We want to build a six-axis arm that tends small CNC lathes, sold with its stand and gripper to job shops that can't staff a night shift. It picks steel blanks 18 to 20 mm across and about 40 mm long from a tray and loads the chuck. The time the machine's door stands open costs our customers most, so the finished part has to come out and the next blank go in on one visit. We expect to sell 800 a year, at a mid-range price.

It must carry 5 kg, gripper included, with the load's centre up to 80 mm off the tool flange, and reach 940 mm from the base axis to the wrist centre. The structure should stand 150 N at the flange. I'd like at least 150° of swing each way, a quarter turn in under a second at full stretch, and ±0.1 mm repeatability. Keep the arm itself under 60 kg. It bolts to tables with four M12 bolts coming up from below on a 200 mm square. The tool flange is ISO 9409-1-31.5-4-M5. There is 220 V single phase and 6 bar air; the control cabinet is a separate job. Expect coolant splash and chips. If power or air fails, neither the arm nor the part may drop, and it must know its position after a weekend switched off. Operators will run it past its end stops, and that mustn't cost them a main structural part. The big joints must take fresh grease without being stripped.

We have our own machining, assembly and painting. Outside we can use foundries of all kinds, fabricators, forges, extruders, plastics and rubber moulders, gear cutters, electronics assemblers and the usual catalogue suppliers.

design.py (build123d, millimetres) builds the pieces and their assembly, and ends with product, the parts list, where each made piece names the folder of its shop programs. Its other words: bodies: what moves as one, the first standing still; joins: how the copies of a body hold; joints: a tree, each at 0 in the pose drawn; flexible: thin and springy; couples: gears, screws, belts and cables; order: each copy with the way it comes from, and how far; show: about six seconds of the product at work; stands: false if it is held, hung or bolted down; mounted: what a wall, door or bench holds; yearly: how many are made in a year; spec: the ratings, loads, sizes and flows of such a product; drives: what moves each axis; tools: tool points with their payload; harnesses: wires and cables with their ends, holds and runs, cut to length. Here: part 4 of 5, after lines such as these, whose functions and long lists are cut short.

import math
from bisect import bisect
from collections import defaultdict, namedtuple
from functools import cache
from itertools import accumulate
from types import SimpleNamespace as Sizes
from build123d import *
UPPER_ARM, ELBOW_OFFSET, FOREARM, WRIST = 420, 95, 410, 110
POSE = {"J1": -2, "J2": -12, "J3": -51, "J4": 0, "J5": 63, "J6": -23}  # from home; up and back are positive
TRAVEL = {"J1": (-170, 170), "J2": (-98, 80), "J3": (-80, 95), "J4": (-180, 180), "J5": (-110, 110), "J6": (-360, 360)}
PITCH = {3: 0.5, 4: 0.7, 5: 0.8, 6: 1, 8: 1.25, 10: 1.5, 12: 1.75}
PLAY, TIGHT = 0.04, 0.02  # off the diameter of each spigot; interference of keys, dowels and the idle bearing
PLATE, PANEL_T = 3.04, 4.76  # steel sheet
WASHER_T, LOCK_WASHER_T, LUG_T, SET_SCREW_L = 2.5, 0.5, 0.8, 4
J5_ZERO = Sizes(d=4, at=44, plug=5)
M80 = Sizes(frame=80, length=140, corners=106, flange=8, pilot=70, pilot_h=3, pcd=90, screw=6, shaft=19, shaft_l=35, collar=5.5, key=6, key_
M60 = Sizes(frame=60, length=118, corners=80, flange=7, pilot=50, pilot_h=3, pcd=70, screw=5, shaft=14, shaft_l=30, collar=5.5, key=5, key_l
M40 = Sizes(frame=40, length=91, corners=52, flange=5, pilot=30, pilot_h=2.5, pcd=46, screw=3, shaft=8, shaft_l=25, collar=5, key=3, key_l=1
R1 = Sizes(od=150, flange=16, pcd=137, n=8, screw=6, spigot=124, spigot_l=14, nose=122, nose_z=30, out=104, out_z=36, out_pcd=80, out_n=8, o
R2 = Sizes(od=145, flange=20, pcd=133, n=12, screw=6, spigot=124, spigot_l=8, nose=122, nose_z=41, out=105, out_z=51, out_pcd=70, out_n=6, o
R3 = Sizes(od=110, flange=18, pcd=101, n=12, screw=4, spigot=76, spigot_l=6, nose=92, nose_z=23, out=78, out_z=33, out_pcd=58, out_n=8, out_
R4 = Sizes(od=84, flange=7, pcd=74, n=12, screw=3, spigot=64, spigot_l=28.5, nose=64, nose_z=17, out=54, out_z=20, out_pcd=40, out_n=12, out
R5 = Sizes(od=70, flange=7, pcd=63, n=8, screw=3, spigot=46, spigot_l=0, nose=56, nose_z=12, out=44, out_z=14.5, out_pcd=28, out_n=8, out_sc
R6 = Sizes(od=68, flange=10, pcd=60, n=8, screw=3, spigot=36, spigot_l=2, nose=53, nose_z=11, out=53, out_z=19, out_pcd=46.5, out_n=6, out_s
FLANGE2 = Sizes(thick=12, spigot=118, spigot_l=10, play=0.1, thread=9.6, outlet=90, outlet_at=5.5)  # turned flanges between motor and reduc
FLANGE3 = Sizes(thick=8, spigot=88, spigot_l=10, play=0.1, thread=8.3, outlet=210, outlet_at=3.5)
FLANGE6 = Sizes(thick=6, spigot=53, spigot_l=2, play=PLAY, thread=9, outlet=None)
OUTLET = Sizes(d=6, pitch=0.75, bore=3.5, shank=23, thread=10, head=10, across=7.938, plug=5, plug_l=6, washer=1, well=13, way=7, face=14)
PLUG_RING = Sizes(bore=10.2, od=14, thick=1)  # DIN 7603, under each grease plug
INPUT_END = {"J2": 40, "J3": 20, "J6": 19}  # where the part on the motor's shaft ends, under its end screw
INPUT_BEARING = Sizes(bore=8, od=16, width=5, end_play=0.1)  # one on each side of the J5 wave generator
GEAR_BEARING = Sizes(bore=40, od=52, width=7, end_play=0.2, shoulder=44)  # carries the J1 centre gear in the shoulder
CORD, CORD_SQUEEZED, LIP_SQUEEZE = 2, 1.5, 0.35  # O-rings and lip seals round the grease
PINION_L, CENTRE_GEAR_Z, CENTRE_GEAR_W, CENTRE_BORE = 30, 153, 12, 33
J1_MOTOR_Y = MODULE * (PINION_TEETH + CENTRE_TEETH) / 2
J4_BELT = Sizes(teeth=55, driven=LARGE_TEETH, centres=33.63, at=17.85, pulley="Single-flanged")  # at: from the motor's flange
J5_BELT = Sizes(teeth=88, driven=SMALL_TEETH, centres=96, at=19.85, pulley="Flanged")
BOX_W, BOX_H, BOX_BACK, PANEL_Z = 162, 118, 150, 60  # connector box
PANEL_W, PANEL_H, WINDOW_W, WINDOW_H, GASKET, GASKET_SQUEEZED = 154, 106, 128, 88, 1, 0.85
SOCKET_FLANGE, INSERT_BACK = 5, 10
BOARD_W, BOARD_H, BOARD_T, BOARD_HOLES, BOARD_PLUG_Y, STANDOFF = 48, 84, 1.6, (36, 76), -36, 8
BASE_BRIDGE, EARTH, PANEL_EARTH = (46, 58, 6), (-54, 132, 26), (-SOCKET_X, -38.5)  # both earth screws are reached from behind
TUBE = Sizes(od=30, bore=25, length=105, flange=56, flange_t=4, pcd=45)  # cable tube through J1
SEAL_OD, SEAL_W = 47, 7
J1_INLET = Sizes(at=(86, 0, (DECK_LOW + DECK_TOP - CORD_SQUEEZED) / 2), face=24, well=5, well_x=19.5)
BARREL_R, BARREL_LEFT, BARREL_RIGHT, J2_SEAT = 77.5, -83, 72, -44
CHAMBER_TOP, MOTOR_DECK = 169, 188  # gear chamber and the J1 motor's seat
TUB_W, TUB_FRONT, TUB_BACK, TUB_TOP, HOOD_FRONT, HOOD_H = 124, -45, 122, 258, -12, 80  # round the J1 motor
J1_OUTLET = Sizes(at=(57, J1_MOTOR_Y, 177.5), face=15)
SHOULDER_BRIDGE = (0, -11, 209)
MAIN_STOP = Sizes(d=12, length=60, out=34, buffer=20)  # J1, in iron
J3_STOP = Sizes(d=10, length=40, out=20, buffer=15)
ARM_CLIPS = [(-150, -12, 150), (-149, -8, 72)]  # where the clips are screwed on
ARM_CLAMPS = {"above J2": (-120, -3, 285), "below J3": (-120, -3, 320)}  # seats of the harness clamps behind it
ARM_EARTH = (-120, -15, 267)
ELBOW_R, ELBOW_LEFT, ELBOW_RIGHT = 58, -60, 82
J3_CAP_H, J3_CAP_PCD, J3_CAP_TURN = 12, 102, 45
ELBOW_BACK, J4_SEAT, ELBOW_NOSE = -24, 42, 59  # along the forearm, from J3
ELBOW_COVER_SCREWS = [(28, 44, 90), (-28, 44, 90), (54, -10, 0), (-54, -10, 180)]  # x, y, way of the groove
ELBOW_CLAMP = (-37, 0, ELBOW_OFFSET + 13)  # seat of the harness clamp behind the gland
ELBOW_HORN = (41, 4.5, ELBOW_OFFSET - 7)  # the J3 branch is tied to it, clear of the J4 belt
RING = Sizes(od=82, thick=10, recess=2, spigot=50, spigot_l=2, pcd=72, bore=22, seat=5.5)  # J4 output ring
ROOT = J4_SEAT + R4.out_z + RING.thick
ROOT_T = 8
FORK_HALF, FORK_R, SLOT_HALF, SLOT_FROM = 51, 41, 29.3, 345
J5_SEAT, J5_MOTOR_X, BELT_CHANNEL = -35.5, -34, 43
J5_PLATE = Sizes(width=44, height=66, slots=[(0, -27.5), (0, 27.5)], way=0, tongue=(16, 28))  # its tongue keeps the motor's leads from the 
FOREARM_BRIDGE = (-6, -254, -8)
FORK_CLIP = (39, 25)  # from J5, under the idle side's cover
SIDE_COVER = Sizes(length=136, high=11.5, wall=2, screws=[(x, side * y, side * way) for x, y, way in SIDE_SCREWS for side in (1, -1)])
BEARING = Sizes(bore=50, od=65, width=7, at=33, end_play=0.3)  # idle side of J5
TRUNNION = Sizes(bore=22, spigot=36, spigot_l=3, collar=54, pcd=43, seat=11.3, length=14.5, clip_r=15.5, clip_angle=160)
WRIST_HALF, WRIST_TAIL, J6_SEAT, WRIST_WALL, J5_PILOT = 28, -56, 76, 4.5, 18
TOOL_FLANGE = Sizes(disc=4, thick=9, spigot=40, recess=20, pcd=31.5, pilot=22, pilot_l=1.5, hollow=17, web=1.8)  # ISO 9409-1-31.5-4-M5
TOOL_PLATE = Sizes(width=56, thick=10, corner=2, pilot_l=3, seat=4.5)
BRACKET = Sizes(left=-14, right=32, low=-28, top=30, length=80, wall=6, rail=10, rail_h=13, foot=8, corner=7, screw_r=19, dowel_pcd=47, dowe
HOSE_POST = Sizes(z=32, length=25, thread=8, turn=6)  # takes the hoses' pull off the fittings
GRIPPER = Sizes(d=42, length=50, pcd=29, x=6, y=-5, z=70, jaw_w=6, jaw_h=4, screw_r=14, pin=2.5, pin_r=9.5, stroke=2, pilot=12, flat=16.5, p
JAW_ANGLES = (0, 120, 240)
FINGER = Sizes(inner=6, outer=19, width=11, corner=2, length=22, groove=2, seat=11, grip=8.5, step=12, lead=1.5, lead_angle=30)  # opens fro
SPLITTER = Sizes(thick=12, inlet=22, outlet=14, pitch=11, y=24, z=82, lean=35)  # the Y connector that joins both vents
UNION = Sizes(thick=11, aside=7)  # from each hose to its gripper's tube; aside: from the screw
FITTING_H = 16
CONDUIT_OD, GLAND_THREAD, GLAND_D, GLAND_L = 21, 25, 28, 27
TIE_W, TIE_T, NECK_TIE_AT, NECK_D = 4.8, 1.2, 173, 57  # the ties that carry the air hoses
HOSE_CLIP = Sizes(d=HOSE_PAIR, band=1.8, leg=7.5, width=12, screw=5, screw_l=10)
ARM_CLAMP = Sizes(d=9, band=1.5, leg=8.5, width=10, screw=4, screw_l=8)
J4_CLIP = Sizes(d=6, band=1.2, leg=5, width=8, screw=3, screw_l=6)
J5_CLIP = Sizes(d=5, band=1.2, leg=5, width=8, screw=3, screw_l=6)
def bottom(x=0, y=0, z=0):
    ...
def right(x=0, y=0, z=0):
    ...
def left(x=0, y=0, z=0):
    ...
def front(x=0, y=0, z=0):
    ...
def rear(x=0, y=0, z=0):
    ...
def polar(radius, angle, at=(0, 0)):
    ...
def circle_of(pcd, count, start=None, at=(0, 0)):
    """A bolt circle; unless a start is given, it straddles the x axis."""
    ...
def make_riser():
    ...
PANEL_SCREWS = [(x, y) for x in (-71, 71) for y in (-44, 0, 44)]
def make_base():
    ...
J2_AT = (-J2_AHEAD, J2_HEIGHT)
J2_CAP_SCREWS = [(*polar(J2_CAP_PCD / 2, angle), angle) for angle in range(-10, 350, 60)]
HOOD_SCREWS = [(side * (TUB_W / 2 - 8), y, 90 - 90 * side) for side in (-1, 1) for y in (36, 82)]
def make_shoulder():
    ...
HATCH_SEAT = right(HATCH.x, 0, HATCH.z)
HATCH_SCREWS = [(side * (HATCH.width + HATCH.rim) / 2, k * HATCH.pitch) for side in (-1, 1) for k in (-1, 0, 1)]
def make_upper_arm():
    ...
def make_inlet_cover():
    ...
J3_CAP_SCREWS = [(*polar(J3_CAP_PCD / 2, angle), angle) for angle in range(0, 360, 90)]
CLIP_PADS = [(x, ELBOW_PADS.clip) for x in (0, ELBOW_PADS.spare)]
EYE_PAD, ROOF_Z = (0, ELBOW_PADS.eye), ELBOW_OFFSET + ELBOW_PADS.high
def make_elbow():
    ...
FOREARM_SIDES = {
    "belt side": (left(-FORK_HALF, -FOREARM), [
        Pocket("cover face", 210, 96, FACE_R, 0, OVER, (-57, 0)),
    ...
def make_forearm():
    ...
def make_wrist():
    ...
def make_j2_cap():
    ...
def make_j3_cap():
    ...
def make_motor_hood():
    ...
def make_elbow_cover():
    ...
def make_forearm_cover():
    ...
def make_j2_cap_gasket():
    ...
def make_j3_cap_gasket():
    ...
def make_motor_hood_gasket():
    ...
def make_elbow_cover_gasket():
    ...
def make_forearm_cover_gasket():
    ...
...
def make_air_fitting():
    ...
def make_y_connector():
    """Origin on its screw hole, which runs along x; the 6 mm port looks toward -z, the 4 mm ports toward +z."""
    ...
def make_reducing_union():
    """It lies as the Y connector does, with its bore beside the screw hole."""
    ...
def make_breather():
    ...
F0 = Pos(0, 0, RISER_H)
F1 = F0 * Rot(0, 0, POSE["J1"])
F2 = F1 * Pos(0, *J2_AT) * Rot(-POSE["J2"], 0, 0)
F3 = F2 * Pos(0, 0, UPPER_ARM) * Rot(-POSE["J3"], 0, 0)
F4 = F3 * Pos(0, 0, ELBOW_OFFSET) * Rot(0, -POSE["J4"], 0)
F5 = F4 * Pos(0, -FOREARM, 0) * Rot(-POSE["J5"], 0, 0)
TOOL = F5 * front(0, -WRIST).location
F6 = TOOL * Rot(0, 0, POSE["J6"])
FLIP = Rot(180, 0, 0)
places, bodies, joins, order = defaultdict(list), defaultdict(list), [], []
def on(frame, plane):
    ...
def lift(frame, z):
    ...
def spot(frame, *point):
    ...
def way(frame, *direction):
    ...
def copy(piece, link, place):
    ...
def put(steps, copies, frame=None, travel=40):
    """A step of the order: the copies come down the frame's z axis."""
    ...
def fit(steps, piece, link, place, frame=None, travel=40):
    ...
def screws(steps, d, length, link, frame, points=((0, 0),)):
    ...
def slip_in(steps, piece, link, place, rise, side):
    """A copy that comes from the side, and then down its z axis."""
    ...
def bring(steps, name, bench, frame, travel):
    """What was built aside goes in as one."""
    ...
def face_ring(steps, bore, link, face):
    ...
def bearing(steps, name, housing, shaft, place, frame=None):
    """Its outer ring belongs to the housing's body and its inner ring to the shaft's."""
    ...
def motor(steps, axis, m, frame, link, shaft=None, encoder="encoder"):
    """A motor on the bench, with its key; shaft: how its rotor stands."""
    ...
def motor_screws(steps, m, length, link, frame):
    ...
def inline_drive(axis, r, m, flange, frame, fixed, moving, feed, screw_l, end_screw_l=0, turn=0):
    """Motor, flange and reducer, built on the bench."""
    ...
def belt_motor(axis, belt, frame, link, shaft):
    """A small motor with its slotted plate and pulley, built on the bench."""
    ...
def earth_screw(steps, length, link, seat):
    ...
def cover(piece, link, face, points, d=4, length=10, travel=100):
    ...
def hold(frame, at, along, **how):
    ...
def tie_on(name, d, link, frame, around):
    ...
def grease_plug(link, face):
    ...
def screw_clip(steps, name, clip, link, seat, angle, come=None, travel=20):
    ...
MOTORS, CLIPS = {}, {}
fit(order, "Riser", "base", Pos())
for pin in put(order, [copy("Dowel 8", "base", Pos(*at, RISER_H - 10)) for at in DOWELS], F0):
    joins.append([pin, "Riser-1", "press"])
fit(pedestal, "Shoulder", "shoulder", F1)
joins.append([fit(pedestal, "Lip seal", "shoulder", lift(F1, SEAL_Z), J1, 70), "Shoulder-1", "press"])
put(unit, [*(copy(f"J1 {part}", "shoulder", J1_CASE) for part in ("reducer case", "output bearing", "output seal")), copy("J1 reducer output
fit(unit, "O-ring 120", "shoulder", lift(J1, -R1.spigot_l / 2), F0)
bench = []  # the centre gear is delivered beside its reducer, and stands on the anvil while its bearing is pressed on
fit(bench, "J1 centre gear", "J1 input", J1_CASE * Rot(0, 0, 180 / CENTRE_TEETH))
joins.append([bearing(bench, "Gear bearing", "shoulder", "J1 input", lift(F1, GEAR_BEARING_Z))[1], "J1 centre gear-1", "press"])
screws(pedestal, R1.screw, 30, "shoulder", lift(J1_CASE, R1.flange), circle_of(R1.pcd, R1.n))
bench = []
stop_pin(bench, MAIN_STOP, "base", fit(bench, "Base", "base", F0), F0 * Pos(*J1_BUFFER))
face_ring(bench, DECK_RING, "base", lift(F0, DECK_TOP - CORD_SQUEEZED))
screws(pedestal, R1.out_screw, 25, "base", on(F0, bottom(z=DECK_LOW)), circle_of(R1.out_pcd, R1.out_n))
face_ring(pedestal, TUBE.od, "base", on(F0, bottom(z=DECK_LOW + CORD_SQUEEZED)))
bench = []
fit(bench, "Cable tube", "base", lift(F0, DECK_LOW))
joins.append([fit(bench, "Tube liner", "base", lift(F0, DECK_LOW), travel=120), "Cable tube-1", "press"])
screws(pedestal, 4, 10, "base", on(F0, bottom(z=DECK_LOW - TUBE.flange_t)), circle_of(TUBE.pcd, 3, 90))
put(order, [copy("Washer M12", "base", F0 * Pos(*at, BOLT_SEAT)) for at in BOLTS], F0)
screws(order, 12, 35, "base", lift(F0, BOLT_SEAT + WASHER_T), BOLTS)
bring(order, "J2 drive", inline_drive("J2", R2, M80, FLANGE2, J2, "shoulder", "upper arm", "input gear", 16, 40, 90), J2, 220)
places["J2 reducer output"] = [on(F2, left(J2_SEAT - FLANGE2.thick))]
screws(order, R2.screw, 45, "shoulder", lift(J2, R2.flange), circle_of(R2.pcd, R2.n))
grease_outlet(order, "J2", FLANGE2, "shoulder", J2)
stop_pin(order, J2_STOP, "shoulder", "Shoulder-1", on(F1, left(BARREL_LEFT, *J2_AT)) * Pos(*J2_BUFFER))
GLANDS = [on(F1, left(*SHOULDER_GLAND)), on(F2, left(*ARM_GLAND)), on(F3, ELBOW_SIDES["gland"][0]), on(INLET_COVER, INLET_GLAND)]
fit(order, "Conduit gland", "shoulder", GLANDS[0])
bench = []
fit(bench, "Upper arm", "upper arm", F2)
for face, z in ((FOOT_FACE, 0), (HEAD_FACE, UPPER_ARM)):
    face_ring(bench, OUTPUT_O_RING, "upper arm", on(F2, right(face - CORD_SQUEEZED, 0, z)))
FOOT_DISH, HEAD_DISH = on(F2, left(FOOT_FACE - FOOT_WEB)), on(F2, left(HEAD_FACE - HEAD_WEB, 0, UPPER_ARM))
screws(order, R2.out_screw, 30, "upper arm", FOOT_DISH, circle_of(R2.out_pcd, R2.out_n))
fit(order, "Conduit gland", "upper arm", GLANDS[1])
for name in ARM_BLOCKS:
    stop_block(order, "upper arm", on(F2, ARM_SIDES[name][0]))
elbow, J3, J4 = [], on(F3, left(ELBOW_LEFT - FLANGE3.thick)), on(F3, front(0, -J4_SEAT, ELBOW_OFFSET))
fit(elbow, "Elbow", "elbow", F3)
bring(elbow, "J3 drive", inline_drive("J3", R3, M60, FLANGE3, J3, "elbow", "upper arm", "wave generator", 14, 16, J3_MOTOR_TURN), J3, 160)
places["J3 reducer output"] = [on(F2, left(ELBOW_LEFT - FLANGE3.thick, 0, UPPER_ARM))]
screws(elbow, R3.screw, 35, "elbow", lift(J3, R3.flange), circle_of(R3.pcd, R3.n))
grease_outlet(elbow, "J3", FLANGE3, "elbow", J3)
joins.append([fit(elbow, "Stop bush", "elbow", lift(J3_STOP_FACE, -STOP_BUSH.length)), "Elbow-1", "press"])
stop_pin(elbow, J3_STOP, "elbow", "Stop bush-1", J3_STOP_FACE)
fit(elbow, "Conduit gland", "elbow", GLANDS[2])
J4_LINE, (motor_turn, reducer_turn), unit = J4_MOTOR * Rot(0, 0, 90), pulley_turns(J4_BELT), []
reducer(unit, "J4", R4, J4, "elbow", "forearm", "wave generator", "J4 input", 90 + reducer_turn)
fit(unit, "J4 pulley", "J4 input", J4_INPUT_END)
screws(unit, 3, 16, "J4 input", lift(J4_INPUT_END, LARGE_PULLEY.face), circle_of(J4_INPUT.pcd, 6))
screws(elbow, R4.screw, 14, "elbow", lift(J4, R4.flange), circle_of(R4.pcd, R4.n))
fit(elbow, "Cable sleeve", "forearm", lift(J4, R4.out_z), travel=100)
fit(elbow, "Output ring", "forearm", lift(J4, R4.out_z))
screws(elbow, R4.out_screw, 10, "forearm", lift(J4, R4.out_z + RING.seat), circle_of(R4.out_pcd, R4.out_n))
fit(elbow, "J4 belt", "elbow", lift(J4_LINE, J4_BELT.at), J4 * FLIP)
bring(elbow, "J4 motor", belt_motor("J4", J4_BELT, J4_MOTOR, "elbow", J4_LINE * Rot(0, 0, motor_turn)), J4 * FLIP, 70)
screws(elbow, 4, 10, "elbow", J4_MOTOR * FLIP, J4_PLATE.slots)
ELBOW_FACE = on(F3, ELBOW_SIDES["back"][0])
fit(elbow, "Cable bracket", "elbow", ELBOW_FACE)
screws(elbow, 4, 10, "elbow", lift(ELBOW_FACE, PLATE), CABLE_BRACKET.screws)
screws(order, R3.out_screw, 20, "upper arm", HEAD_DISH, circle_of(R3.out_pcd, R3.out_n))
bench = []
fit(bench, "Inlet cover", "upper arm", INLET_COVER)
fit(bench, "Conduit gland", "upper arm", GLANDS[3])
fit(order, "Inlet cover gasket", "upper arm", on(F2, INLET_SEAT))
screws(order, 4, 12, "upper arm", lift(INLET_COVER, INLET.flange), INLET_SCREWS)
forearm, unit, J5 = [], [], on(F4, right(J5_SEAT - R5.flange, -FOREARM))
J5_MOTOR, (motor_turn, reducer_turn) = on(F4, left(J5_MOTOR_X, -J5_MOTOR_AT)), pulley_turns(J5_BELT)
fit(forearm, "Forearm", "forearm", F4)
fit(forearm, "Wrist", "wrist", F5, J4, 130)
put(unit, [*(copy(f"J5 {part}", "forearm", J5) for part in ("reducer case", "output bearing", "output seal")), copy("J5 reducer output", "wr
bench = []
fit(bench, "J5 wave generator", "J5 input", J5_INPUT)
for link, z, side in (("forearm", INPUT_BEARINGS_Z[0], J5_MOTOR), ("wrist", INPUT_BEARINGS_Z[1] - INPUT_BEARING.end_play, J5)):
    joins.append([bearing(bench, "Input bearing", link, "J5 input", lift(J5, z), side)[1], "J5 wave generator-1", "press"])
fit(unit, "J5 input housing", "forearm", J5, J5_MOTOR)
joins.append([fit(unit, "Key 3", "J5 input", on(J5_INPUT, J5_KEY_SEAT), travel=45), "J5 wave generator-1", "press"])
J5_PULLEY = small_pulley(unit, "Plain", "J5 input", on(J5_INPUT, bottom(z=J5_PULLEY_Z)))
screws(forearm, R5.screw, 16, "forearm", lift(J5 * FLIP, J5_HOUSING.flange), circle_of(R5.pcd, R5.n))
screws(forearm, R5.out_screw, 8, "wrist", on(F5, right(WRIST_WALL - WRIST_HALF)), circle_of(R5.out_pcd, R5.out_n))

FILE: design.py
fit(forearm, "Zero hole plug", "forearm", on(F4, left(-BELT_CHANNEL, J5_ZERO.at - FOREARM)), travel=20)
IDLE = on(F5, right(WRIST_HALF))
joins.append([bearing(forearm, "Idle bearing", "forearm", "wrist", on(F5, right(BEARING.at)))[0], "Forearm-1", "press"])
fit(forearm, "Trunnion", "wrist", IDLE)
screws(forearm, 3, 16, "wrist", lift(IDLE, TRUNNION.seat), circle_of(TRUNNION.pcd, 4))
bring(forearm, "J5 motor", belt_motor("J5", J5_BELT, J5_MOTOR, "forearm", J5_MOTOR * Rot(0, 0, motor_turn)), J5_MOTOR, 130)
forearm.append({"put": [copy("J5 belt", "forearm", lift(J5_MOTOR, J5_BELT.at))], "in_place": "wound"})  # endless, and slid over the plain pulley while slack
screws(forearm, 4, 10, "forearm", lift(J5_MOTOR, PLATE), J5_PLATE.slots)
J6 = on(F5, front(0, -J6_SEAT - FLANGE6.thick))
bring(forearm, "J6 drive", inline_drive("J6", R6, M40, FLANGE6, J6, "wrist", "tool", "wave generator", 10), J6, 120)
places["J6 reducer output"] = [J6 * Rot(0, 0, POSE["J6"])]
screws(forearm, R6.screw, 22, "wrist", lift(J6, R6.flange), circle_of(R6.pcd, R6.n))
bench = []  # dowels are pressed in on the bench, so that no press force goes through the wrist's bearings
fit(bench, "Tool flange", "tool", lift(F6, -TOOL_FLANGE.thick))
joins.append([fit(bench, "Dowel 5", "tool", F6 * Pos(*TOOL_DOWEL, -5)), "Tool flange-1", "press"])
bring(forearm, "tool flange", bench, F6, 40)
screws(forearm, R6.out_screw, 8, "tool", lift(F6, TOOL_FLANGE.disc - TOOL_FLANGE.thick), circle_of(R6.out_pcd, R6.out_n))

# The J6 leads are plugged outside the wrist, drawn back through the trunnion as the drive goes in, and only then coiled and clamped.
screw_clip(forearm, "trunnion", J5_CLIP, "wrist", IDLE * Pos(*polar(TRUNNION.clip_r, TRUNNION.clip_angle), TRUNNION.length), TRUNNION.clip_angle)
screw_clip(forearm, "fork", J5_CLIP, "forearm", on(F4, FOREARM_SIDES["idle side"][0]) * Pos(*FORK_CLIP), -100)
bring(order, "forearm", forearm, J4, 40)
for at in circle_of(RING.pcd, 8):
    slip_in(order, "Screw M4x16", "forearm", on(F4, front(0, -ROOT - ROOT_T)) * Pos(*at), 20, at)

# The arm's harness is threaded in now, from the base up, while the shoulder is empty and its tie is in reach.
# In the upper arm it is led on, earthed and clamped through the hand hole. The lid and the J1 motor follow.
EARTH_SEAT, ARM_EARTH_SEAT = on(F0, rear(*EARTH)), on(F2, right(*ARM_EARTH))
EARTH_SCREW, ARM_EARTH_SCREW = earth_screw(order, 8, "base", EARTH_SEAT), earth_screw(order, 8, "upper arm", ARM_EARTH_SEAT)
for name, at in ARM_CLAMPS.items():
    screw_clip(order, name, ARM_CLAMP, "upper arm", on(F2, right(*at)), 0, travel=45)
screw_clip(order, "above J3", ARM_CLAMP, "elbow", on(F3, rear(*ELBOW_CLAMP)), 80, on(F3 * Rot(0, 0, -20), rear()), 40)
screw_clip(order, "elbow", J4_CLIP, "elbow", on(ELBOW_FACE, BRACKET_CLIP), 180)
LID = lift(on(F2, HATCH_SEAT), GASKET_SQUEEZED)
fit(order, "Arm lid gasket", "upper arm", on(F2, HATCH_SEAT), travel=20)
fit(order, "Arm lid", "upper arm", LID, travel=20)
screws(order, 4, 10, "upper arm", lift(LID, PLATE), HATCH_SCREWS)
bench, J1_MOTOR = [], on(F1, bottom(0, J1_MOTOR_Y, MOTOR_DECK))
MOTORS["J1"] = motor(bench, "J1", M80, J1_MOTOR, "shoulder")
fit(bench, "J1 pinion", "J1 rotor", lift(J1_MOTOR, M80.collar))
fit(bench, "End washer", "J1 rotor", lift(J1_MOTOR, M80.collar + PINION_L))
fit(bench, "Pinion bolt", "J1 rotor", lift(J1_MOTOR, M80.collar + PINION_L + PLATE))
face_ring(order, M80.pilot - 2 * CORD, "shoulder", lift(J1_MOTOR, M80.pilot_h + CORD_SQUEEZED) * FLIP)
bring(order, "J1 motor", bench, F1, 240)
motor_screws(order, M80, 20, "shoulder", J1_MOTOR)

# Connector plate, battery board, clips, covers and grease plugs
panel, PANEL = [], on(F0, rear(0, BOX_BACK + GASKET_SQUEEZED, PANEL_Z))
PANEL_INSIDE = on(F0, front(0, BOX_BACK + GASKET_SQUEEZED, PANEL_Z))
fit(panel, "Connector plate", "base", PANEL)
for at in SOCKETS:
    put(panel, [copy(f"Socket {part}", "base", PANEL * Pos(*at, PANEL_T)) for part in ("housing", "insert")], PANEL)
screws(panel, 4, 10, "base", lift(PANEL, PANEL_T + SOCKET_FLANGE), SOCKET_SCREWS)
put(panel, [copy("Standoff", "base", PANEL_INSIDE * Pos(*at)) for at in BOARD_SCREWS], PANEL_INSIDE)
fit(panel, "Battery board", "base", lift(PANEL_INSIDE, STANDOFF))
screws(panel, 3, 6, "base", lift(PANEL_INSIDE, STANDOFF + BOARD_T), BOARD_SCREWS)
PANEL_EARTH_SEAT = PANEL * Pos(*PANEL_EARTH) * FLIP
PANEL_EARTH_SCREW = earth_screw(panel, 5, "base", PANEL_EARTH_SEAT)
fit(order, "Gasket", "base", lift(PANEL, -GASKET_SQUEEZED))
bring(order, "panel", panel, PANEL, 60)
screws(order, 4, 12, "base", lift(PANEL, PANEL_T), PANEL_SCREWS)
for name, at in zip(("low", "foot"), ARM_CLIPS):
    screw_clip(order, name, HOSE_CLIP, "upper arm", on(F2, left(*at)), 0)
screw_clip(order, "crown", HOSE_CLIP, "elbow", F3 * Pos(*CLIP_PADS[0], ROOF_Z), -125)
tie_on("arm", GLAND_D, "upper arm", lift(GLANDS[1], GLAND_L - 10.5) * Rot(0, 0, 90) * Rot(90, 0, 0), "Conduit gland-2")
tie_on("head", GLAND_D, "elbow", lift(GLANDS[2], GLAND_L - 3.5) * Rot(0, 0, 252) * Rot(90, 0, 0), "Conduit gland-3")
tie_on("neck", NECK_D, "forearm", F4 * Pos(0, -NECK_TIE_AT, 0), "Forearm-1")
cover("Motor hood", "shoulder", lift(F1, TUB_TOP), HOOD_SCREWS)
cover("J2 cap", "shoulder", on(F1, right(BARREL_RIGHT, *J2_AT)), J2_CAP_SCREWS)
cover("J3 cap", "elbow", on(F3, right(ELBOW_RIGHT)) * Rot(0, 0, J3_CAP_TURN), J3_CAP_SCREWS)
cover("Elbow cover", "elbow", ELBOW_FACE, ELBOW_COVER_SCREWS)
for turn in (0, 180):
    cover("Forearm cover", "forearm", on(F4 * Rot(0, turn, 0), left(-FORK_HALF, -FOREARM)), SIDE_COVER.screws, 3, 8, 18)
grease_plug("base", on(F0, right(*J1_INLET.at)))
grease_plug("shoulder", on(F1, right(*J1_OUTLET.at)))
for dish in (FOOT_DISH, HEAD_DISH):
    grease_plug("upper arm", dish)

# The double gripper
bench = []
fit(bench, "Tool plate", "tool", F6)
for pin in put(bench, [copy("Dowel 5", "tool", F6 * Pos(*at, TOOL_PLATE.thick - 5)) for at in BRACKET_DOWELS], F6):
    joins.append([pin, "Tool plate-1", "press"])
bring(order, "tool plate", bench, F6, 40)
screws(order, 5, 12, "tool", lift(F6, TOOL_PLATE.seat), circle_of(TOOL_FLANGE.pcd, 4))
fit(order, "Gripper bracket", "tool", TOOL)
screws(order, 5, 16, "tool", lift(TOOL, TOOL_PLATE.thick + BRACKET.foot), BRACKET_SCREWS)
JAWS, PORTS = [], []
for hand, seat in zip("AB", (on(TOOL, plane) for plane in GRIPPER_SEATS)):
    jaws = [Sizes(name=f"jaw {hand}{k + 1}", hand=hand, frame=seat * Rot(0, 0, angle)) for k, angle in enumerate(JAW_ANGLES)]
    gripper, *slides = put(order, [copy("Gripper body", "tool", seat), *(copy("Gripper jaw", jaw.name, jaw.frame) for jaw in jaws)], seat, 20)
    screws(order, 3, 10, "tool", lift(seat, -BRACKET.wall) * FLIP, circle_of(GRIPPER.pcd, 4))
    for jaw, slide in zip(jaws, slides):
        jaw.by, face = [gripper, slide], lift(jaw.frame, GRIPPER.length + GRIPPER.jaw_h)
        bench = []
        finger = fit(bench, "Finger", jaw.name, face)
        joins.append([fit(bench, "Dowel 2.5", jaw.name, on(face, bottom(GRIPPER.pin_r, 0, 3)), travel=10), finger, "press"])
        bring(order, f"finger of {jaw.name}", bench, face, 40)
        screws(order, 3, 16, jaw.name, lift(face, FINGER.seat), [(GRIPPER.screw_r, 0)])
    JAWS += jaws
    for z in GRIPPER.ports:
        port = on(seat, right(GRIPPER.flat, 0, z))
        PORTS.append((fit(order, "Air fitting", "tool", port), lift(port, FITTING_H)))
SPLITTER_SCREW = on(TOOL, right(BRACKET.left + BRACKET.rail, SPLITTER.y, SPLITTER.z))
CONNECTORS, stacked = {}, 0
for name, piece, thick in (("vent", "Y connector", SPLITTER.thick), ("B", "Reducing union", UNION.thick), ("A", "Reducing union", UNION.thick)):
    place = TOOL * Pos(BRACKET.left + BRACKET.rail + stacked + thick / 2, SPLITTER.y, SPLITTER.z) * Rot(90 - SPLITTER.lean, 0, 0)
    CONNECTORS[name] = Sizes(copy=fit(order, piece, "tool", place, SPLITTER_SCREW, 50), frame=place)
    stacked += thick
screws(order, 3, 40, "tool", lift(SPLITTER_SCREW, stacked))
joins.append([fit(order, "Breather", "tool", lift(CONNECTORS["vent"].frame, -SPLITTER.inlet) * FLIP, travel=20), CONNECTORS["vent"].copy, "press"])
fit(order, "Hose post", "tool", on(TOOL, POST_SEAT))
screw_clip(order, "tool", HOSE_CLIP, "tool", lift(on(TOOL, POST_SEAT), HOSE_POST.length), 180 + HOSE_POST.turn)


# ================================================================== wiring and air
# The cabinet (left out) holds breaker, filter, six servo stages, the 24 V supply, the brake relays and the safety relay.
# Its two stop channels take the torque off all stages and drop the brake relays, so that the springs shut the brakes.
# Rail      source                         volts    amps                               way in
# U, V, W   servo stages 1 to 6            220 AC   4.2, 4.2, 2.6, 1.1, 1.1, 1.1       power socket, three pins an axis
# brake     brake relays 1 to 6            24 DC    0.5, 0.5, 0.35, 0.25, 0.25, 0.25   power socket, two pins an axis
# encoder   feedback ports of the stages   5 DC     0.1 each, with an RS-485 pair      signal socket, a screened cable an axis
# screen    earthed at each servo stage                                                signal socket, and a pin of every plug up to the encoder
# VBAT      battery board, fused 0.1 A     3.6 DC   0.0001 each                        board plug J1, a pair an axis
# PE        the cabinet's earth bar                                                    the sockets' leading PE contacts, spliced to plate, base, upper arm and each motor
# Peak motor currents are three times as high.
# Each gripper has its own hose and its own 3/2 valve at the cabinet: 6 bar opens it, and its spring shuts it when the hose is vented.
# The valves return by spring and then vent the hoses, so that a stop, or a loss of power or supply, keeps the grip.
# Both spring rooms breathe through a tube and one filter, away from the coolant at the jaws.
WIRE_SIZE = {"J1": (20, 4.2, 0.5), "J2": (20, 4.2, 0.5), "J3": (22, 2.6, 0.35), "J4": (24, 1.1, 0.25), "J5": (24, 1.1, 0.25), "J6": (24, 1.1, 0.25)}  # AWG, motor and brake amps
WIRE = "flex PTFE 600 V"
ENCODER_CORES = [("5V", "red", 0.1), ("0V", "black", 0.1), ("D+", "blue", 0.02), ("D-", "white", 0.02), ("screen", "drain", 0)]
ENCODER_CABLE = {"Arm": (0.13, 2.8), "Wrist": (0.08, 2.4)}  # mm2 a core, diameter
CONDUIT = "conduit 15"


def led(frame, *points):
    return [spot(frame, *point) for point in points]


def coil(frame, *turns):
    """Points round the frame's z axis: radius, angle and height."""
    return [spot(frame, *polar(radius, angle), z) for radius, angle, z in turns]


def lug(screw, seat, out):
    return {"on": screw, "by": "ring M4", "at": spot(seat), "out": out, "row": way(seat), "after": screw}


def end(by, frame, **more):
    return {"by": by, "at": spot(frame), "out": way(frame), "row": way(frame, 1, 0, 0), **more}


def motor_ends(*axes, on_bench=False):
    """The power and encoder plugs of motors."""
    return {f"{axis} {name}": end(plug, on(m.frame, mouth), on=m.encoder, fitted_in_place=True, keyed="the branches' lengths allow no swap", **{"after": m.encoder} if on_bench else {})
            for axis, m in MOTORS.items() if axis in axes for name, (plug, mouth) in zip(("power", "encoder"), m.sockets)}


def connect(harness, axis, power, earth, signal, battery, to_power, to_encoder):
    """One motor's wires and encoder cable. Each place is an end, and how many of its pins come before this motor's."""
    def pin(place, k):
        return f"{place[0]}.{place[1] + k}"
    (awg, amps, brake_amps), (mm2, d) = WIRE_SIZE[axis], ENCODER_CABLE[harness["name"]]
    leads = [("U", awg, "red", amps), ("V", awg, "white", amps), ("W", awg, "black", amps), ("brake+", 26, "yellow", brake_amps), ("brake-", 26, "blue", brake_amps)]
    harness["wires"] += [[f"{axis} {net}", pin(power, k), pin(to_power, k), f"AWG{size} {WIRE} {colour}", load] for k, (net, size, colour, load) in enumerate(leads, 1)]
    harness["wires"].append(["PE", pin(earth, 1), pin(to_power, 6), f"AWG{awg} {WIRE} green-yellow"])
    harness["wires"] += [[net, pin(battery, k), pin(to_encoder, 5 + k), f"AWG28 {WIRE} {colour}", 0.0001] for k, net, colour in ((1, "VBAT", "orange"), (2, "GND", "brown"))]
    cores = [[f"{axis} {net}", str(signal[1] + k), str(to_encoder[1] + k), colour, load] for k, (net, colour, load) in enumerate(ENCODER_CORES, 1)]
    harness["cables"].append({"kind": f"4x{mm2} screened PTFE torsion robot cable, star quad with drain wire", "d": d, "from": signal[0], "to": to_encoder[0], "cores": cores})


# The wrist's harness parts from the arm's at two plug pairs under the elbow cover.
PAIRS = {"wrist power": ("Micro-Fit 2x6", on(F3, rear(-27, 50, 119)) * Rot(0, 0, 90)), "wrist signal": ("Micro-Fit 2x7", on(F3, rear(-13, 50, 122)) * Rot(0, 0, 90))}
arm = {
    "name": "Arm", "after": "@forearm",
    "ends": {
        **{name: end("heavy-duty 42", PANEL * Pos(*at, PANEL_T - INSERT_BACK) * FLIP, on=f"Socket housing-{k}", drawn=f"Socket insert-{k}", amps=10, keyed="coding pins")
           for k, name, at in zip((1, 2), ("power", "signal"), SOCKETS)},
        "battery": {"board": "Battery board-1", "ref": "J1"},
        "earth splice": hold(F0, (38, 86, 18), (0.5, -0.85, -0.1), by="splice"),
        "earth": lug(EARTH_SCREW, EARTH_SEAT, [0.95, -0.2, -0.2]),
        "plate earth": lug(PANEL_EARTH_SCREW, PANEL_EARTH_SEAT, [0.3, -0.8, 0.5]),
        "arm earth": lug(ARM_EARTH_SCREW, ARM_EARTH_SEAT, way(F2, 0, -0.3, 1)),
        **motor_ends("J1", "J2", "J3", "J4"),
        **{name: end(plug, place * FLIP, body="elbow", mates=f"Wrist.{name}", fitted_in_place=True) for name, (plug, place) in PAIRS.items()}},
    "holds": {
        "base": hold(F0, Vector(BASE_BRIDGE) + (0, 0, 11), (0, -1, 0), tie="Base-1"),
        "shoulder": hold(F1, Vector(SHOULDER_BRIDGE) + (0, 11, 0), (0, 0, 1), tie="Shoulder-1"),
        **{f"gland {k}": hold(gland, (0, 0, 9.5), (0, 0, 1), by=f"Conduit gland-{k}") for k, gland in enumerate(GLANDS, 1)},
        # The glands hold only the conduits. The wires are gripped on both sides of J2 and of J3, and beside the J4 belt.
        **{name: CLIPS[name] | {"after": CLIPS[name]["by"]} for name in (*ARM_CLAMPS, "above J3")},
        "bracket": hold(F3, (17, 2 - ELBOW_BACK, ELBOW_OFFSET + 27.5), (1, 0, 0), tie="Cable bracket-1"),
        "horn": hold(F3, Vector(ELBOW_HORN) - (0, 7, 0), (0, 0, -1), tie="Elbow-1"),
        "J1": hold(F1, (0, 11, 258), (0, 0.2, 1)),
        "J2": hold(F1, (32, -50, 292), (1, 0, 0.6)),
        "J3": hold(F3, (58, -26.5, 26.5), (1, 0, 0)),
        "J4": hold(F3, (-27, 50, 78), (-0.2, 0.6, -0.8))},
    "runs": [
        ["power", 150, *led(F0, (46, 116, 72), (40, 92, 62), (28, 106, 42), (26, 108, 24)), "earth splice"],
        ["signal", 175, *led(F0, (-48, 116, 70), (-52, 94, 56), (-36, 100, 34), (-8, 110, 24), (18, 106, 20)), "earth splice"],
        ["battery", 120, *led(F0, (0, 120, 40), (-4, 106, 58), (4, 98, 38), (22, 100, 22)), "earth splice"],
        ["earth", 105, *led(F0, (-24, 120, 16), (10, 112, 14)), "earth splice"],
        ["plate earth", 125, *led(F0, (56, 122, 42), (58, 104, 36), (48, 116, 18), (32, 108, 15)), "earth splice"],
        ["earth splice", 30, "base"],
        # A loose turn round J1, in the base, shares the twist with the length that rises through the tube.
        {"via": ["base", 560, *coil(F0, (60, 10, 18), (60, -45, 20), (60, -100, 22), (58, -155, 24), (52, -205, 26), (38, -255, 30), (16, -300, 46), (0, 0, 80), (0, 0, 180)), "shoulder"], "cover": "braid"},
        ["shoulder", 52, "J1"],
        ["shoulder", 124, *led(F1, (2, -12, 231), (8, -46, 243), (14, -53, 266)), "J2"],
        ["shoulder", 93, *led(F1, (-12, 2, 231), (-40, 8, 236)), "gland 1"],
        {"via": ["gland 1", 376, *led(F1, (-122, 6, 243), (-152, -6, 280)), *led(F2, (-162, 56, 58), (-165, 16, 135)), "gland 4"], "cover": CONDUIT},
        {"via": ["gland 4", 115, *led(F2, (-156, 10, 234), (-122, 10, 260)), "above J2", 35, "below J3", 70, *led(F2, (-121, 10, 349)), "gland 2"], "cover": "sleeve"},
        ["above J2", 80, *led(F2, (-112, 3, 304), (-112, -12, 309), (-116, -23, 299)), "arm earth"],
        {"via": ["gland 2", 342, *led(F2, (-198, 10, 370), (-234, 6, 392), (-236, -6, 422), (-198, -32, 452), (-138, -90, 474)), "gland 3"], "cover": CONDUIT},
        {"via": ["gland 3", 39, "above J3"], "cover": "sleeve"},
        {"via": ["above J3", 62, "bracket", 61, *led(F3, (38, 14, 114)), "horn", 80, *led(F3, (39, -6, 62), (41, -17, 40)), "J3"], "cover": "braid"},
        ["above J3", 83, *led(F3, (-22, 11, 121), (-17, 23, 114), (-20, 37, 99)), "J4"],
        ["above J3", 47, *led(F3, (-25, 12, 122)), "wrist power"],
        ["above J3", 53, *led(F3, (-19, 12, 124)), "wrist signal"],
        ["J1", 37, "J1 power"], ["J1", 44, "J1 encoder"], ["J2", 40, "J2 power"], ["J2", 50, "J2 encoder"],
        ["J3", 60, *led(F3, (86, -17, 15)), "J3 power"], ["J3", 82, *led(F3, (88, -13, 9)), "J3 encoder"], ["J4", 41, "J4 power"], ["J4", 39, "J4 encoder"]],
    "wires": [*(["PE", "earth splice.1", to, "2.5 mm2 green-yellow"] for to in ("power.PE", "signal.PE", "earth.1", "plate earth.1")),
              ["PE", "earth splice.1", "arm earth.1", f"AWG20 {WIRE} green-yellow"]], "cables": []}
for name in ("J1 power", "J1 encoder"):
    arm["ends"][name]["after"] = "@J1 motor"
wrist = {
    "name": "Wrist", "after": "Trunnion-1",
    "ends": {
        **{name: end(plug, place, body="elbow", mates=f"Arm.{name}", fitted_in_place=True, after="@forearm") for name, (plug, place) in PAIRS.items()},
        **motor_ends("J5", "J6", on_bench=True)},
    "holds": {
        **{name: CLIPS[name] | {"after": CLIPS[name]["by"]} for name in ("elbow", "fork", "trunnion")},
        "forearm": hold(F4, Vector(FOREARM_BRIDGE) + (0, 0, 7.5), (0, -1, 0), tie="Forearm-1"),
        "J5": hold(F4, (8, -285, 0), (1, -0.5, 0)),
        "J6": hold(F5, (13, 31, 0), (-0.65, 0.75, 0))},
    "runs": [
        ["wrist power", 88, *led(F3, (-25, 76, 117), (-13, 85, 106), (0, 68, 96)), "elbow"],
        ["wrist signal", 82, *led(F3, (-13, 74, 122), (-7, 87, 108), (0, 72, 94)), "elbow"],
        ["elbow", 312, *led(F4, (0, 12, 0), (0, -76, 0), (0, -160, 0)), "forearm"],
        # A service loop: the J5 motor is plugged outside the forearm, and the loop is drawn in under it from the idle side.
        {"via": ["forearm", 165, *led(F4, (3, -274, -10), (15, -289, -21), (17, -305, -26), (3, -315, -27), (-12, -306, -26), (-18, -291, -20), (-16, -282, -8), (-5, -281, -1)), "J5"], "cover": "braid"},
        ["J5", 24, "J5 power"], ["J5", 28, "J5 encoder"],
        {"via": ["forearm", 146, *led(F4, (2, -278, 14), (20, -300, 26), (42, -322, 26), (54, -348, 17)), "fork"], "cover": "braid"},
        # A coil round J5, between two clamps, opens and closes like a clock spring.
        {"via": ["fork", 194, *coil(on(F4, right(0, -FOREARM)), (28, 85, 55.5), (26, 145, 55), (25.5, 205, 53), (25, 265, 51), (25, 325, 48.5), (24, 390, 46.5)), "trunnion"], "cover": "braid"},
        {"via": ["trunnion", 82, *led(F5, (46, -18, -6), (43, -4, -7), (33, 8, -3), (24, 18, 0)), "J6"], "cover": "braid"},
        ["J6", 40, *led(F5, (-2, 41, 3)), "J6 power"], ["J6", 38, *led(F5, (-2, 36, -3)), "J6 encoder"]],
    "wires": [], "cables": []}
for k, axis in enumerate(TRAVEL):
    sources, at_motor = [("power", 5 * k), ("earth splice", 0), ("signal", 5 * k), ("battery", 2 * k)], [(f"{axis} power", 0), (f"{axis} encoder", 0)]
    if k < 4:
        connect(arm, axis, *sources, *at_motor)
    else:
        power, signal = 6 * (k - 4), 7 * (k - 4)
        connect(arm, axis, *sources, ("wrist power", power), ("wrist signal", signal))
        connect(wrist, axis, ("wrist power", power), ("wrist power", power + 5), ("wrist signal", signal), ("wrist signal", signal + 5), *at_motor)

air = {
    "name": "Air hoses",
    "ends": {
        "valve B": {"by": "open", "at": [-140, -100, 3], "out": [-0.3, 0.6, 0.75]},
        "valve A": {"by": "open", "at": [-162, -106, 3], "out": [-0.3, 0.6, 0.75]},
        **{f"union {hand}": end("fitting", CONNECTORS[hand].frame * Pos(0, UNION.aside, -SPLITTER.inlet) * FLIP, on=CONNECTORS[hand].copy) for hand in "BA"}},
    "holds": {name: CLIPS[name] for name in ("foot", "low", "arm", "head", "crown", "neck", "tool")},
    "runs": [
        ["valve B", 820, [-165, -40, 50], [-190, 70, 50], [-200, 100, 130], [-200, 10, 220], [-185, -70, 310], "foot"],
        ["valve A", 850, [-187, -46, 50], [-212, 70, 45], [-222, 105, 130], [-220, 10, 220], [-200, -70, 310], "foot"],
        ["foot", 80, "low"],
        ["low", 216, *led(F2, (-166, -22, 245), (-151, -16, 325)), "arm"],
        {"via": ["arm", 295, *led(F2, (-212, -14, 384), (-230, -22, 416), (-198, -40, 460), (-140, -90, 492)), "head"], "cover": "white ties"},
        ["head", 104, *led(F4, (-45, 20, 58)), "crown"],
        {"via": ["crown", 258, *led(F4, (28, -30, 64), (44, -74, 52), (36, -120, 44)), "neck"], "cover": "white ties"},
        {"via": ["neck", 635, *led(F4, (-28, -215, 38), (-60, -252, 30), (-85, -315, -12), (-106, -390, -48)), *led(TOOL, (-110, 10, -112), (-72, 54, -44), (-39, 64, -10)), "tool"], "cover": "white ties"},
        ["tool", 53, "union B"], ["tool", 57, "union A"]],
    "cables": [{"kind": "black PU hose 6 mm", "d": 6, "from": f"valve {hand}", "to": f"union {hand}"} for hand in "BA"]}


def air_tube(name, aside, port, length, *points):
    (fitting, mouth), connector = PORTS[port], CONNECTORS[name]
    return {"name": f"Air tube {port + 1}",
            "ends": {"connector": end("fitting", connector.frame * Pos(0, aside, SPLITTER.outlet), on=connector.copy), "gripper": end("fitting", mouth, on=fitting)},
            "runs": [["connector", length, *led(TOOL, *points), "gripper"]],
            "cables": [{"kind": "white PU hose 4 mm", "d": 4, "from": "connector", "to": "gripper"}]}


harnesses = [arm, wrist, air,
             air_tube("vent", -SPLITTER.pitch / 2, 0, 112, (0, -6, 108), (-2, -14, 134), (4, -34, 128)),
             air_tube("A", UNION.aside, 1, 118, (24, -4, 114), (18, -26, 138), (8, -47, 127)),
             air_tube("vent", SPLITTER.pitch / 2, 2, 98, (5, 2, 113), (-5, -4, 136), (-21, -6, 122)),
             air_tube("B", UNION.aside, 3, 122, (14, 4, 116), (-10, 2, 145), (-35, -4, 126))]


def copies(name, piece):
    return [place * piece for place in places[name]]


if __name__ == "__main__":
    assembly = Compound(children=[
        *copies("Riser", make_riser()),  # Riser
        *copies("Dowel 8", dowel(8, 20)),  # Dowel 8
        *copies("Shoulder", make_shoulder()),  # Shoulder
        *copies("Lip seal", lip_seal(TUBE.od - PLAY, SEAL_OD, SEAL_W)),  # Lip seal
        *copies("J1 reducer case", reducer_case(R1)),  # J1 reducer case
        *copies("J1 output bearing", reducer_bearing(R1)),  # J1 output bearing
        *copies("J1 output seal", reducer_seal(R1)),  # J1 output seal
        *copies("J1 reducer output", reducer_output(R1)),  # J1 reducer output
        *copies("J1 centre gear", make_j1_centre_gear()),  # J1 centre gear
        *copies("O-ring 120", o_ring(120, stretch=0.4)),  # O-ring 120
        *copies("Gear bearing outer ring", bearing_ring(GEAR_BEARING, outer=True)),  # Gear bearing outer ring
        *copies("Gear bearing inner ring", bearing_ring(GEAR_BEARING, outer=False)),  # Gear bearing inner ring
        *copies("Base", make_base()),  # Base
        *copies("Stop pin 60", make_stop_pin_60()),  # Stop pin 60
        *copies("Buffer 20", buffer(MAIN_STOP)),  # Buffer 20
        *copies("O-ring 46", o_ring(46)),  # O-ring 46
        *copies("O-ring 30", o_ring(30)),  # O-ring 30
        *copies("Cable tube", make_cable_tube()),  # Cable tube
        *copies("Tube liner", make_tube_liner()),  # Tube liner
        *copies("Lock washer", make_lock_washer()),  # Lock washer
        *copies("Washer M12", washer(13, 24, WASHER_T)),  # Washer M12
        *copies("Stop block", make_stop_block()),  # Stop block
        *copies("Motor 80 stator", motor_stator(M80)),  # Motor 80 stator
        *copies("Motor 80 rotor", motor_rotor(M80)),  # Motor 80 rotor
        *copies("Motor 80 brake", motor_brake(M80)),  # Motor 80 brake
        *copies("Motor 80 encoder", motor_encoder(M80)),  # Motor 80 encoder
        *copies("Key 6", parallel_key(M80)),  # Key 6
        *copies("J1 pinion", make_j1_pinion()),  # J1 pinion
        *copies("End washer", make_end_washer()),  # End washer
        *copies("Pinion bolt", make_pinion_bolt()),  # Pinion bolt
        *copies("O-ring 66", o_ring(66)),  # O-ring 66
        *copies("J2 motor flange", make_j2_motor_flange()),  # J2 motor flange
        *copies("J2 reducer case", reducer_case(R2)),  # J2 reducer case
        *copies("J2 output bearing", reducer_bearing(R2)),  # J2 output bearing
        *copies("J2 reducer output", reducer_output(R2)),  # J2 reducer output

        *copies("J2 input gear", keyed_input(R2, M80, FLANGE2, INPUT_END["J2"])),  # J2 input gear
        *copies("J2 output seal", reducer_seal(R2)),  # J2 output seal
        *copies("Grease plug", make_grease_plug()),  # Grease plug
        *copies("Plug ring", washer(PLUG_RING.bore, PLUG_RING.od, PLUG_RING.thick)),  # Plug ring
        *copies("Grease outlet", make_grease_outlet()),  # Grease outlet
        *copies("Sealing washer", washer(5.3, 10, OUTLET.washer)),  # Sealing washer
        *copies("Stop pin 80", make_stop_pin_80()),  # Stop pin 80
        *copies("Conduit gland", make_conduit_gland()),  # Conduit gland
        *copies("Upper arm", make_upper_arm()),  # Upper arm
        *copies("Elbow", make_elbow()),  # Elbow
        *copies("Motor 60 stator", motor_stator(M60)),  # Motor 60 stator
        *copies("Motor 60 rotor", motor_rotor(M60)),  # Motor 60 rotor
        *copies("Motor 60 brake", motor_brake(M60)),  # Motor 60 brake
        *copies("Motor 60 end encoder", motor_encoder(M60, in_end=True)),  # Motor 60 end encoder
        *copies("Key 5", parallel_key(M60)),  # Key 5
        *copies("J3 motor flange", make_j3_motor_flange()),  # J3 motor flange
        *copies("J3 reducer case", reducer_case(R3)),  # J3 reducer case
        *copies("J3 output bearing", reducer_bearing(R3)),  # J3 output bearing
        *copies("J3 reducer output", reducer_output(R3)),  # J3 reducer output
        *copies("J3 wave generator", keyed_input(R3, M60, FLANGE3, INPUT_END["J3"])),  # J3 wave generator
        *copies("J3 output seal", reducer_seal(R3)),  # J3 output seal
        *copies("O-ring 72", o_ring(72, stretch=0.4)),  # O-ring 72
        *copies("Stop bush", make_stop_bush()),  # Stop bush
        *copies("Stop pin 40", make_stop_pin_40()),  # Stop pin 40
        *copies("Buffer 15", buffer(J3_STOP)),  # Buffer 15
        *copies("J4 reducer case", reducer_case(R4)),  # J4 reducer case
        *copies("J4 output bearing", reducer_bearing(R4)),  # J4 output bearing
        *copies("J4 reducer output", reducer_output(R4)),  # J4 reducer output
        *copies("J4 wave generator", make_j4_wave_generator()),  # J4 wave generator
        *copies("J4 output seal", reducer_seal(R4)),  # J4 output seal
        *copies("J4 pulley", make_j4_pulley()),  # J4 pulley
        *copies("Cable sleeve", make_cable_sleeve()),  # Cable sleeve
        *copies("Output ring", make_output_ring()),  # Output ring
        *copies("Motor 40 stator", motor_stator(M40)),  # Motor 40 stator
        *copies("Motor 40 rotor", motor_rotor(M40)),  # Motor 40 rotor
        *copies("Motor 40 brake", motor_brake(M40)),  # Motor 40 brake
        *copies("Motor 40 encoder", motor_encoder(M40)),  # Motor 40 encoder
        *copies("Key 3", parallel_key(M40)),  # Key 3
        *copies("J4 motor plate", make_j4_motor_plate()),  # J4 motor plate
        *copies("Single-flanged pulley", timing_pulley("Single-flanged")),  # Single-flanged pulley
        *copies("Flanged pulley", timing_pulley("Flanged")),  # Flanged pulley
        *copies("Set screw", set_screw(3, SET_SCREW_L)),  # Set screw
        *copies("J4 belt", timing_belt(J4_BELT)),  # J4 belt
        *copies("Cable bracket", make_cable_bracket()),  # Cable bracket
        *copies("Forearm", make_forearm()),  # Forearm
        *copies("Wrist", make_wrist()),  # Wrist
        *copies("J5 reducer case", reducer_case(R5)),  # J5 reducer case
        *copies("J5 output bearing", reducer_bearing(R5)),  # J5 output bearing
        *copies("J5 reducer output", reducer_output(R5)),  # J5 reducer output
        *copies("J5 wave generator", make_j5_wave_generator()),  # J5 wave generator
        *copies("J5 output seal", reducer_seal(R5)),  # J5 output seal
        *copies("Input bearing outer ring", bearing_ring(INPUT_BEARING, outer=True)),  # Input bearing outer ring
        *copies("Input bearing inner ring", bearing_ring(INPUT_BEARING, outer=False)),  # Input bearing inner ring
        *copies("J5 input housing", make_j5_input_housing()),  # J5 input housing
        *copies("Plain pulley", timing_pulley("Plain")),  # Plain pulley
        *copies("Idle bearing outer ring", bearing_ring(BEARING, outer=True)),  # Idle bearing outer ring
        *copies("Idle bearing inner ring", bearing_ring(BEARING, outer=False)),  # Idle bearing inner ring
        *copies("Trunnion", make_trunnion()),  # Trunnion
        *copies("J5 motor plate", make_j5_motor_plate()),  # J5 motor plate
        *copies("J5 belt", timing_belt(J5_BELT)),  # J5 belt
        *copies("Motor 40 end encoder", motor_encoder(M40, in_end=True)),  # Motor 40 end encoder
        *copies("O-ring 26", o_ring(26)),  # O-ring 26
        *copies("J6 motor flange", make_j6_motor_flange()),  # J6 motor flange
        *copies("J6 reducer case", reducer_case(R6)),  # J6 reducer case
        *copies("J6 output bearing", reducer_bearing(R6)),  # J6 output bearing
        *copies("J6 reducer output", reducer_output(R6)),  # J6 reducer output
        *copies("J6 wave generator", keyed_input(R6, M40, FLANGE6, INPUT_END["J6"])),  # J6 wave generator
        *copies("J6 output seal", reducer_seal(R6)),  # J6 output seal
        *copies("J6 end screw", make_j6_end_screw()),  # J6 end screw
        *copies("Tool flange", make_tool_flange()),  # Tool flange
        *copies("Zero hole plug", set_screw(J5_ZERO.plug, J5_ZERO.plug)),  # Zero hole plug
        *copies("Loop clamp 5", loop_clamp(J5_CLIP)),  # Loop clamp 5
        *copies("Loop clamp 6", loop_clamp(J4_CLIP)),  # Loop clamp 6
        *copies("Loop clamp 9", loop_clamp(ARM_CLAMP)),  # Loop clamp 9
        *copies("Arm lid", make_arm_lid()),  # Arm lid
        *copies("Arm lid gasket", make_arm_lid_gasket()),  # Arm lid gasket
        *copies("Inlet cover", make_inlet_cover()),  # Inlet cover
        *copies("Inlet cover gasket", make_inlet_cover_gasket()),  # Inlet cover gasket
        *copies("Connector plate", make_connector_plate()),  # Connector plate
        *copies("Socket housing", make_socket_housing()),  # Socket housing
        *copies("Socket insert", make_socket_insert()),  # Socket insert
        *copies("Standoff", standoff(3, 5.5, STANDOFF, 3, 5.5)),  # Standoff
        *copies("Battery board", make_battery_board()),  # Battery board
        *copies("Gasket", make_gasket()),  # Gasket
        *copies("Loop clamp 12", loop_clamp(HOSE_CLIP)),  # Loop clamp 12
        *copies("Hose tie 28", hose_tie(GLAND_D)),  # Hose tie 28
        *copies("Hose tie 57", hose_tie(NECK_D)),  # Hose tie 57
        *copies("Motor hood", make_motor_hood()),  # Motor hood
        *copies("Motor hood gasket", make_motor_hood_gasket()),  # Motor hood gasket
        *copies("J2 cap", make_j2_cap()),  # J2 cap
        *copies("J2 cap gasket", make_j2_cap_gasket()),  # J2 cap gasket
        *copies("J3 cap", make_j3_cap()),  # J3 cap
        *copies("J3 cap gasket", make_j3_cap_gasket()),  # J3 cap gasket
        *copies("Elbow cover", make_elbow_cover()),  # Elbow cover
        *copies("Elbow cover gasket", make_elbow_cover_gasket()),  # Elbow cover gasket
        *copies("Forearm cover", make_forearm_cover()),  # Forearm cover
        *copies("Forearm cover gasket", make_forearm_cover_gasket()),  # Forearm cover gasket
        *copies("Dowel 5", dowel(5, 10)),  # Dowel 5
        *copies("Tool plate", make_tool_plate()),  # Tool plate
        *copies("Gripper bracket", make_gripper_bracket()),  # Gripper bracket
        *copies("Gripper body", make_gripper_body()),  # Gripper body
        *copies("Gripper jaw", make_gripper_jaw()),  # Gripper jaw
        *copies("Finger", make_finger()),  # Finger
        *copies("Dowel 2.5", dowel(GRIPPER.pin, 6)),  # Dowel 2.5
        *copies("Air fitting", make_air_fitting()),  # Air fitting
        *copies("Y connector", make_y_connector()),  # Y connector
        *copies("Reducing union", make_reducing_union()),  # Reducing union
        *copies("Breather", make_breather()),  # Breather
        *copies("Hose post", standoff(5, 8, HOSE_POST.length, HOSE_POST.thread, 10)),  # Hose post
        *copies("Screw M3x6", cap_screw(3, 6)),  # Screw M3x6
        *copies("Screw M3x8", cap_screw(3, 8)),  # Screw M3x8
        *copies("Screw M3x10", cap_screw(3, 10)),  # Screw M3x10
        *copies("Screw M3x14", cap_screw(3, 14)),  # Screw M3x14
        *copies("Screw M3x16", cap_screw(3, 16)),  # Screw M3x16
        *copies("Screw M3x22", cap_screw(3, 22)),  # Screw M3x22
        *copies("Screw M3x40", cap_screw(3, 40)),  # Screw M3x40
        *copies("Screw M4x5", cap_screw(4, 5)),  # Screw M4x5
        *copies("Screw M4x8", cap_screw(4, 8)),  # Screw M4x8
        *copies("Screw M4x10", cap_screw(4, 10)),  # Screw M4x10
        *copies("Screw M4x12", cap_screw(4, 12)),  # Screw M4x12
        *copies("Screw M4x16", cap_screw(4, 16)),  # Screw M4x16
        *copies("Screw M4x35", cap_screw(4, 35)),  # Screw M4x35
        *copies("Screw M5x6", cap_screw(5, 6)),  # Screw M5x6
        *copies("Screw M5x10", cap_screw(5, 10)),  # Screw M5x10
        *copies("Screw M5x12", cap_screw(5, 12)),  # Screw M5x12
        *copies("Screw M5x14", cap_screw(5, 14)),  # Screw M5x14
        *copies("Screw M5x16", cap_screw(5, 16)),  # Screw M5x16
        *copies("Screw M6x16", cap_screw(6, 16)),  # Screw M6x16
        *copies("Screw M6x20", cap_screw(6, 20)),  # Screw M6x20
        *copies("Screw M6x30", cap_screw(6, 30)),  # Screw M6x30
        *copies("Screw M6x40", cap_screw(6, 40)),  # Screw M6x40
        *copies("Screw M6x45", cap_screw(6, 45)),  # Screw M6x45
        *copies("Screw M8x25", cap_screw(8, 25)),  # Screw M8x25
        *copies("Screw M10x30", cap_screw(10, 30)),  # Screw M10x30
        *copies("Screw M12x35", cap_screw(12, 35)),  # Screw M12x35
    ])


# ================================================================== the product
RED, BLACK, GREY = "#b0123a paint", "#1c1d20 paint", "#4a484d plastic"


def made(name, material, finish, **more):
    return {name: {"folder": name.lower().replace(" ", "_"), "material": material, "finish": finish, **more}}


def bought(name, material, finish, grams, threads=()):
    return {"bought": name, "material": material, "finish": finish, "grams": grams, **({"threads": list(threads)} if threads else {})}


def thread(d, start, end, points=((0, 0),), plane=Plane.XY, male=False, pitch=None):
    return [{"male": male, "d": d, "pitch": pitch or PITCH[d], "from": spot(plane.location, *p, start), "to": spot(plane.location, *p, end)} for p in points]


def outlet_thread(flange):
    plane, (port,) = flange[1]["rim"]
    return thread(port.d, 0, -port.depth, plane=plane, pitch=port.pitch)


def motor_pieces(m, rating, grams):
    name = f"AC servo motor 220 V {rating}, 3000 rpm and 5000 at most, shaft seal, frame {m.frame}, with 24 V holding brake and 17-bit absolute encoder"
    end = thread(m.end_screw, m.shaft_l, m.shaft_l - m.end_thread)
    parts = {"stator": ("electrical steel", "black paint", 0.54, ()), "rotor": ("steel", "bright steel", 0.22, end), "brake": ("steel", "dark grey paint", 0.19, ()), "encoder": ("PBT", "black plastic", 0.05, ())}
    parts["end encoder"] = parts["encoder"]
    return {f"Motor {m.frame} {part}": bought(name, material, finish, round(share * grams), threads) for part, (material, finish, share, threads) in parts.items() if f"Motor {m.frame} {part}" in places}


def reducer_pieces(axis, r, name, grams, feed, feed_threads=()):
    name = f"{name}, {r.ratio} to 1"
    parts = {"reducer case": ("alloy steel", "grey steel", ()), "output bearing": ("bearing steel", "ground steel", ()),
             "reducer output": ("alloy steel", "bright steel", thread(r.out_screw, r.out_z, r.out_z - r.thread, circle_of(r.out_pcd, r.out_n))),
             feed: ("alloy steel", "bright steel", feed_threads), "output seal": ("rubber NBR", "black rubber", ())}
    return {f"{axis} {part}": bought(name, material, finish, weight, threads) for (part, (material, finish, threads)), weight in zip(parts.items(), grams)}


def bearing_pieces(place, b, name, *grams):
    return {f"{place} bearing {ring} ring": bought(f"{name}, {b.bore} x {b.od} x {b.width}", "bearing steel", "ground steel", weight) for ring, weight in zip(("outer", "inner"), grams)}


def hinge(name, fixed, moving, frame):
    joint = {"name": name, "type": "hinge", "on": fixed, "moves": moving, "at": spot(frame), "axis": way(frame)}
    return joint | {"range": [end - POSE[name] for end in TRAVEL[name]]} if name in TRAVEL else joint


def drive(axis, rated, peak, speed):
    return {"joint": axis, "by": [MOTORS[axis].stator, MOTORS[axis].rotor], "rated": rated, "peak": peak, "speed": speed, "brake": True}


def geared(axis, follower, feed, ratio):
    return {"follows": f"{axis} {follower}", "drive": axis, "ratio": ratio, "between": [f"{axis} {feed}-1", f"{axis} reducer output-1"], "unit": True}


def move(seconds, opened=None, **angles):
    """A move of the show, in the robot's own angles; opened: the gripper that is given air, "A", "B" or "none"."""
    jaws = {jaw.name: GRIPPER.stroke * (jaw.hand == opened) for jaw in JAWS} if opened else {}
    return {"move": {axis: angle - POSE[axis] for axis, angle in angles.items()} | jaws, "seconds": seconds}


BY_MACHINE, A_AT_CHUCK, B_AT_CHUCK = {"J1": 90, "J2": -30, "J3": 36, "J4": 90, "J5": -60}, {"J3": 31.5}, {"J3": 30}
OVER_TRAY, AT_TRAY = {"J2": -50, "J3": -11, "J4": 0, "J5": 61}, {"J2": -58, "J3": -8, "J5": 66}
GRIPPER_NAME = "three-jaw pneumatic gripper, air cylinder bore 25, single acting, normally closed, at least 20 N a jaw from its spring, opened by 6 bar, 7 bar at most"
SOCKET_NAME = "heavy-duty bulkhead connector, size 10B, 42 crimp contacts and a leading PE contact, 250 V 10 A"
product = {
    "name": "Six-axis machine tending arm",
    "yearly": 800,
    "pieces": {
        **made("Riser", "cast iron", BLACK),
        **made("Base", "cast iron", BLACK),
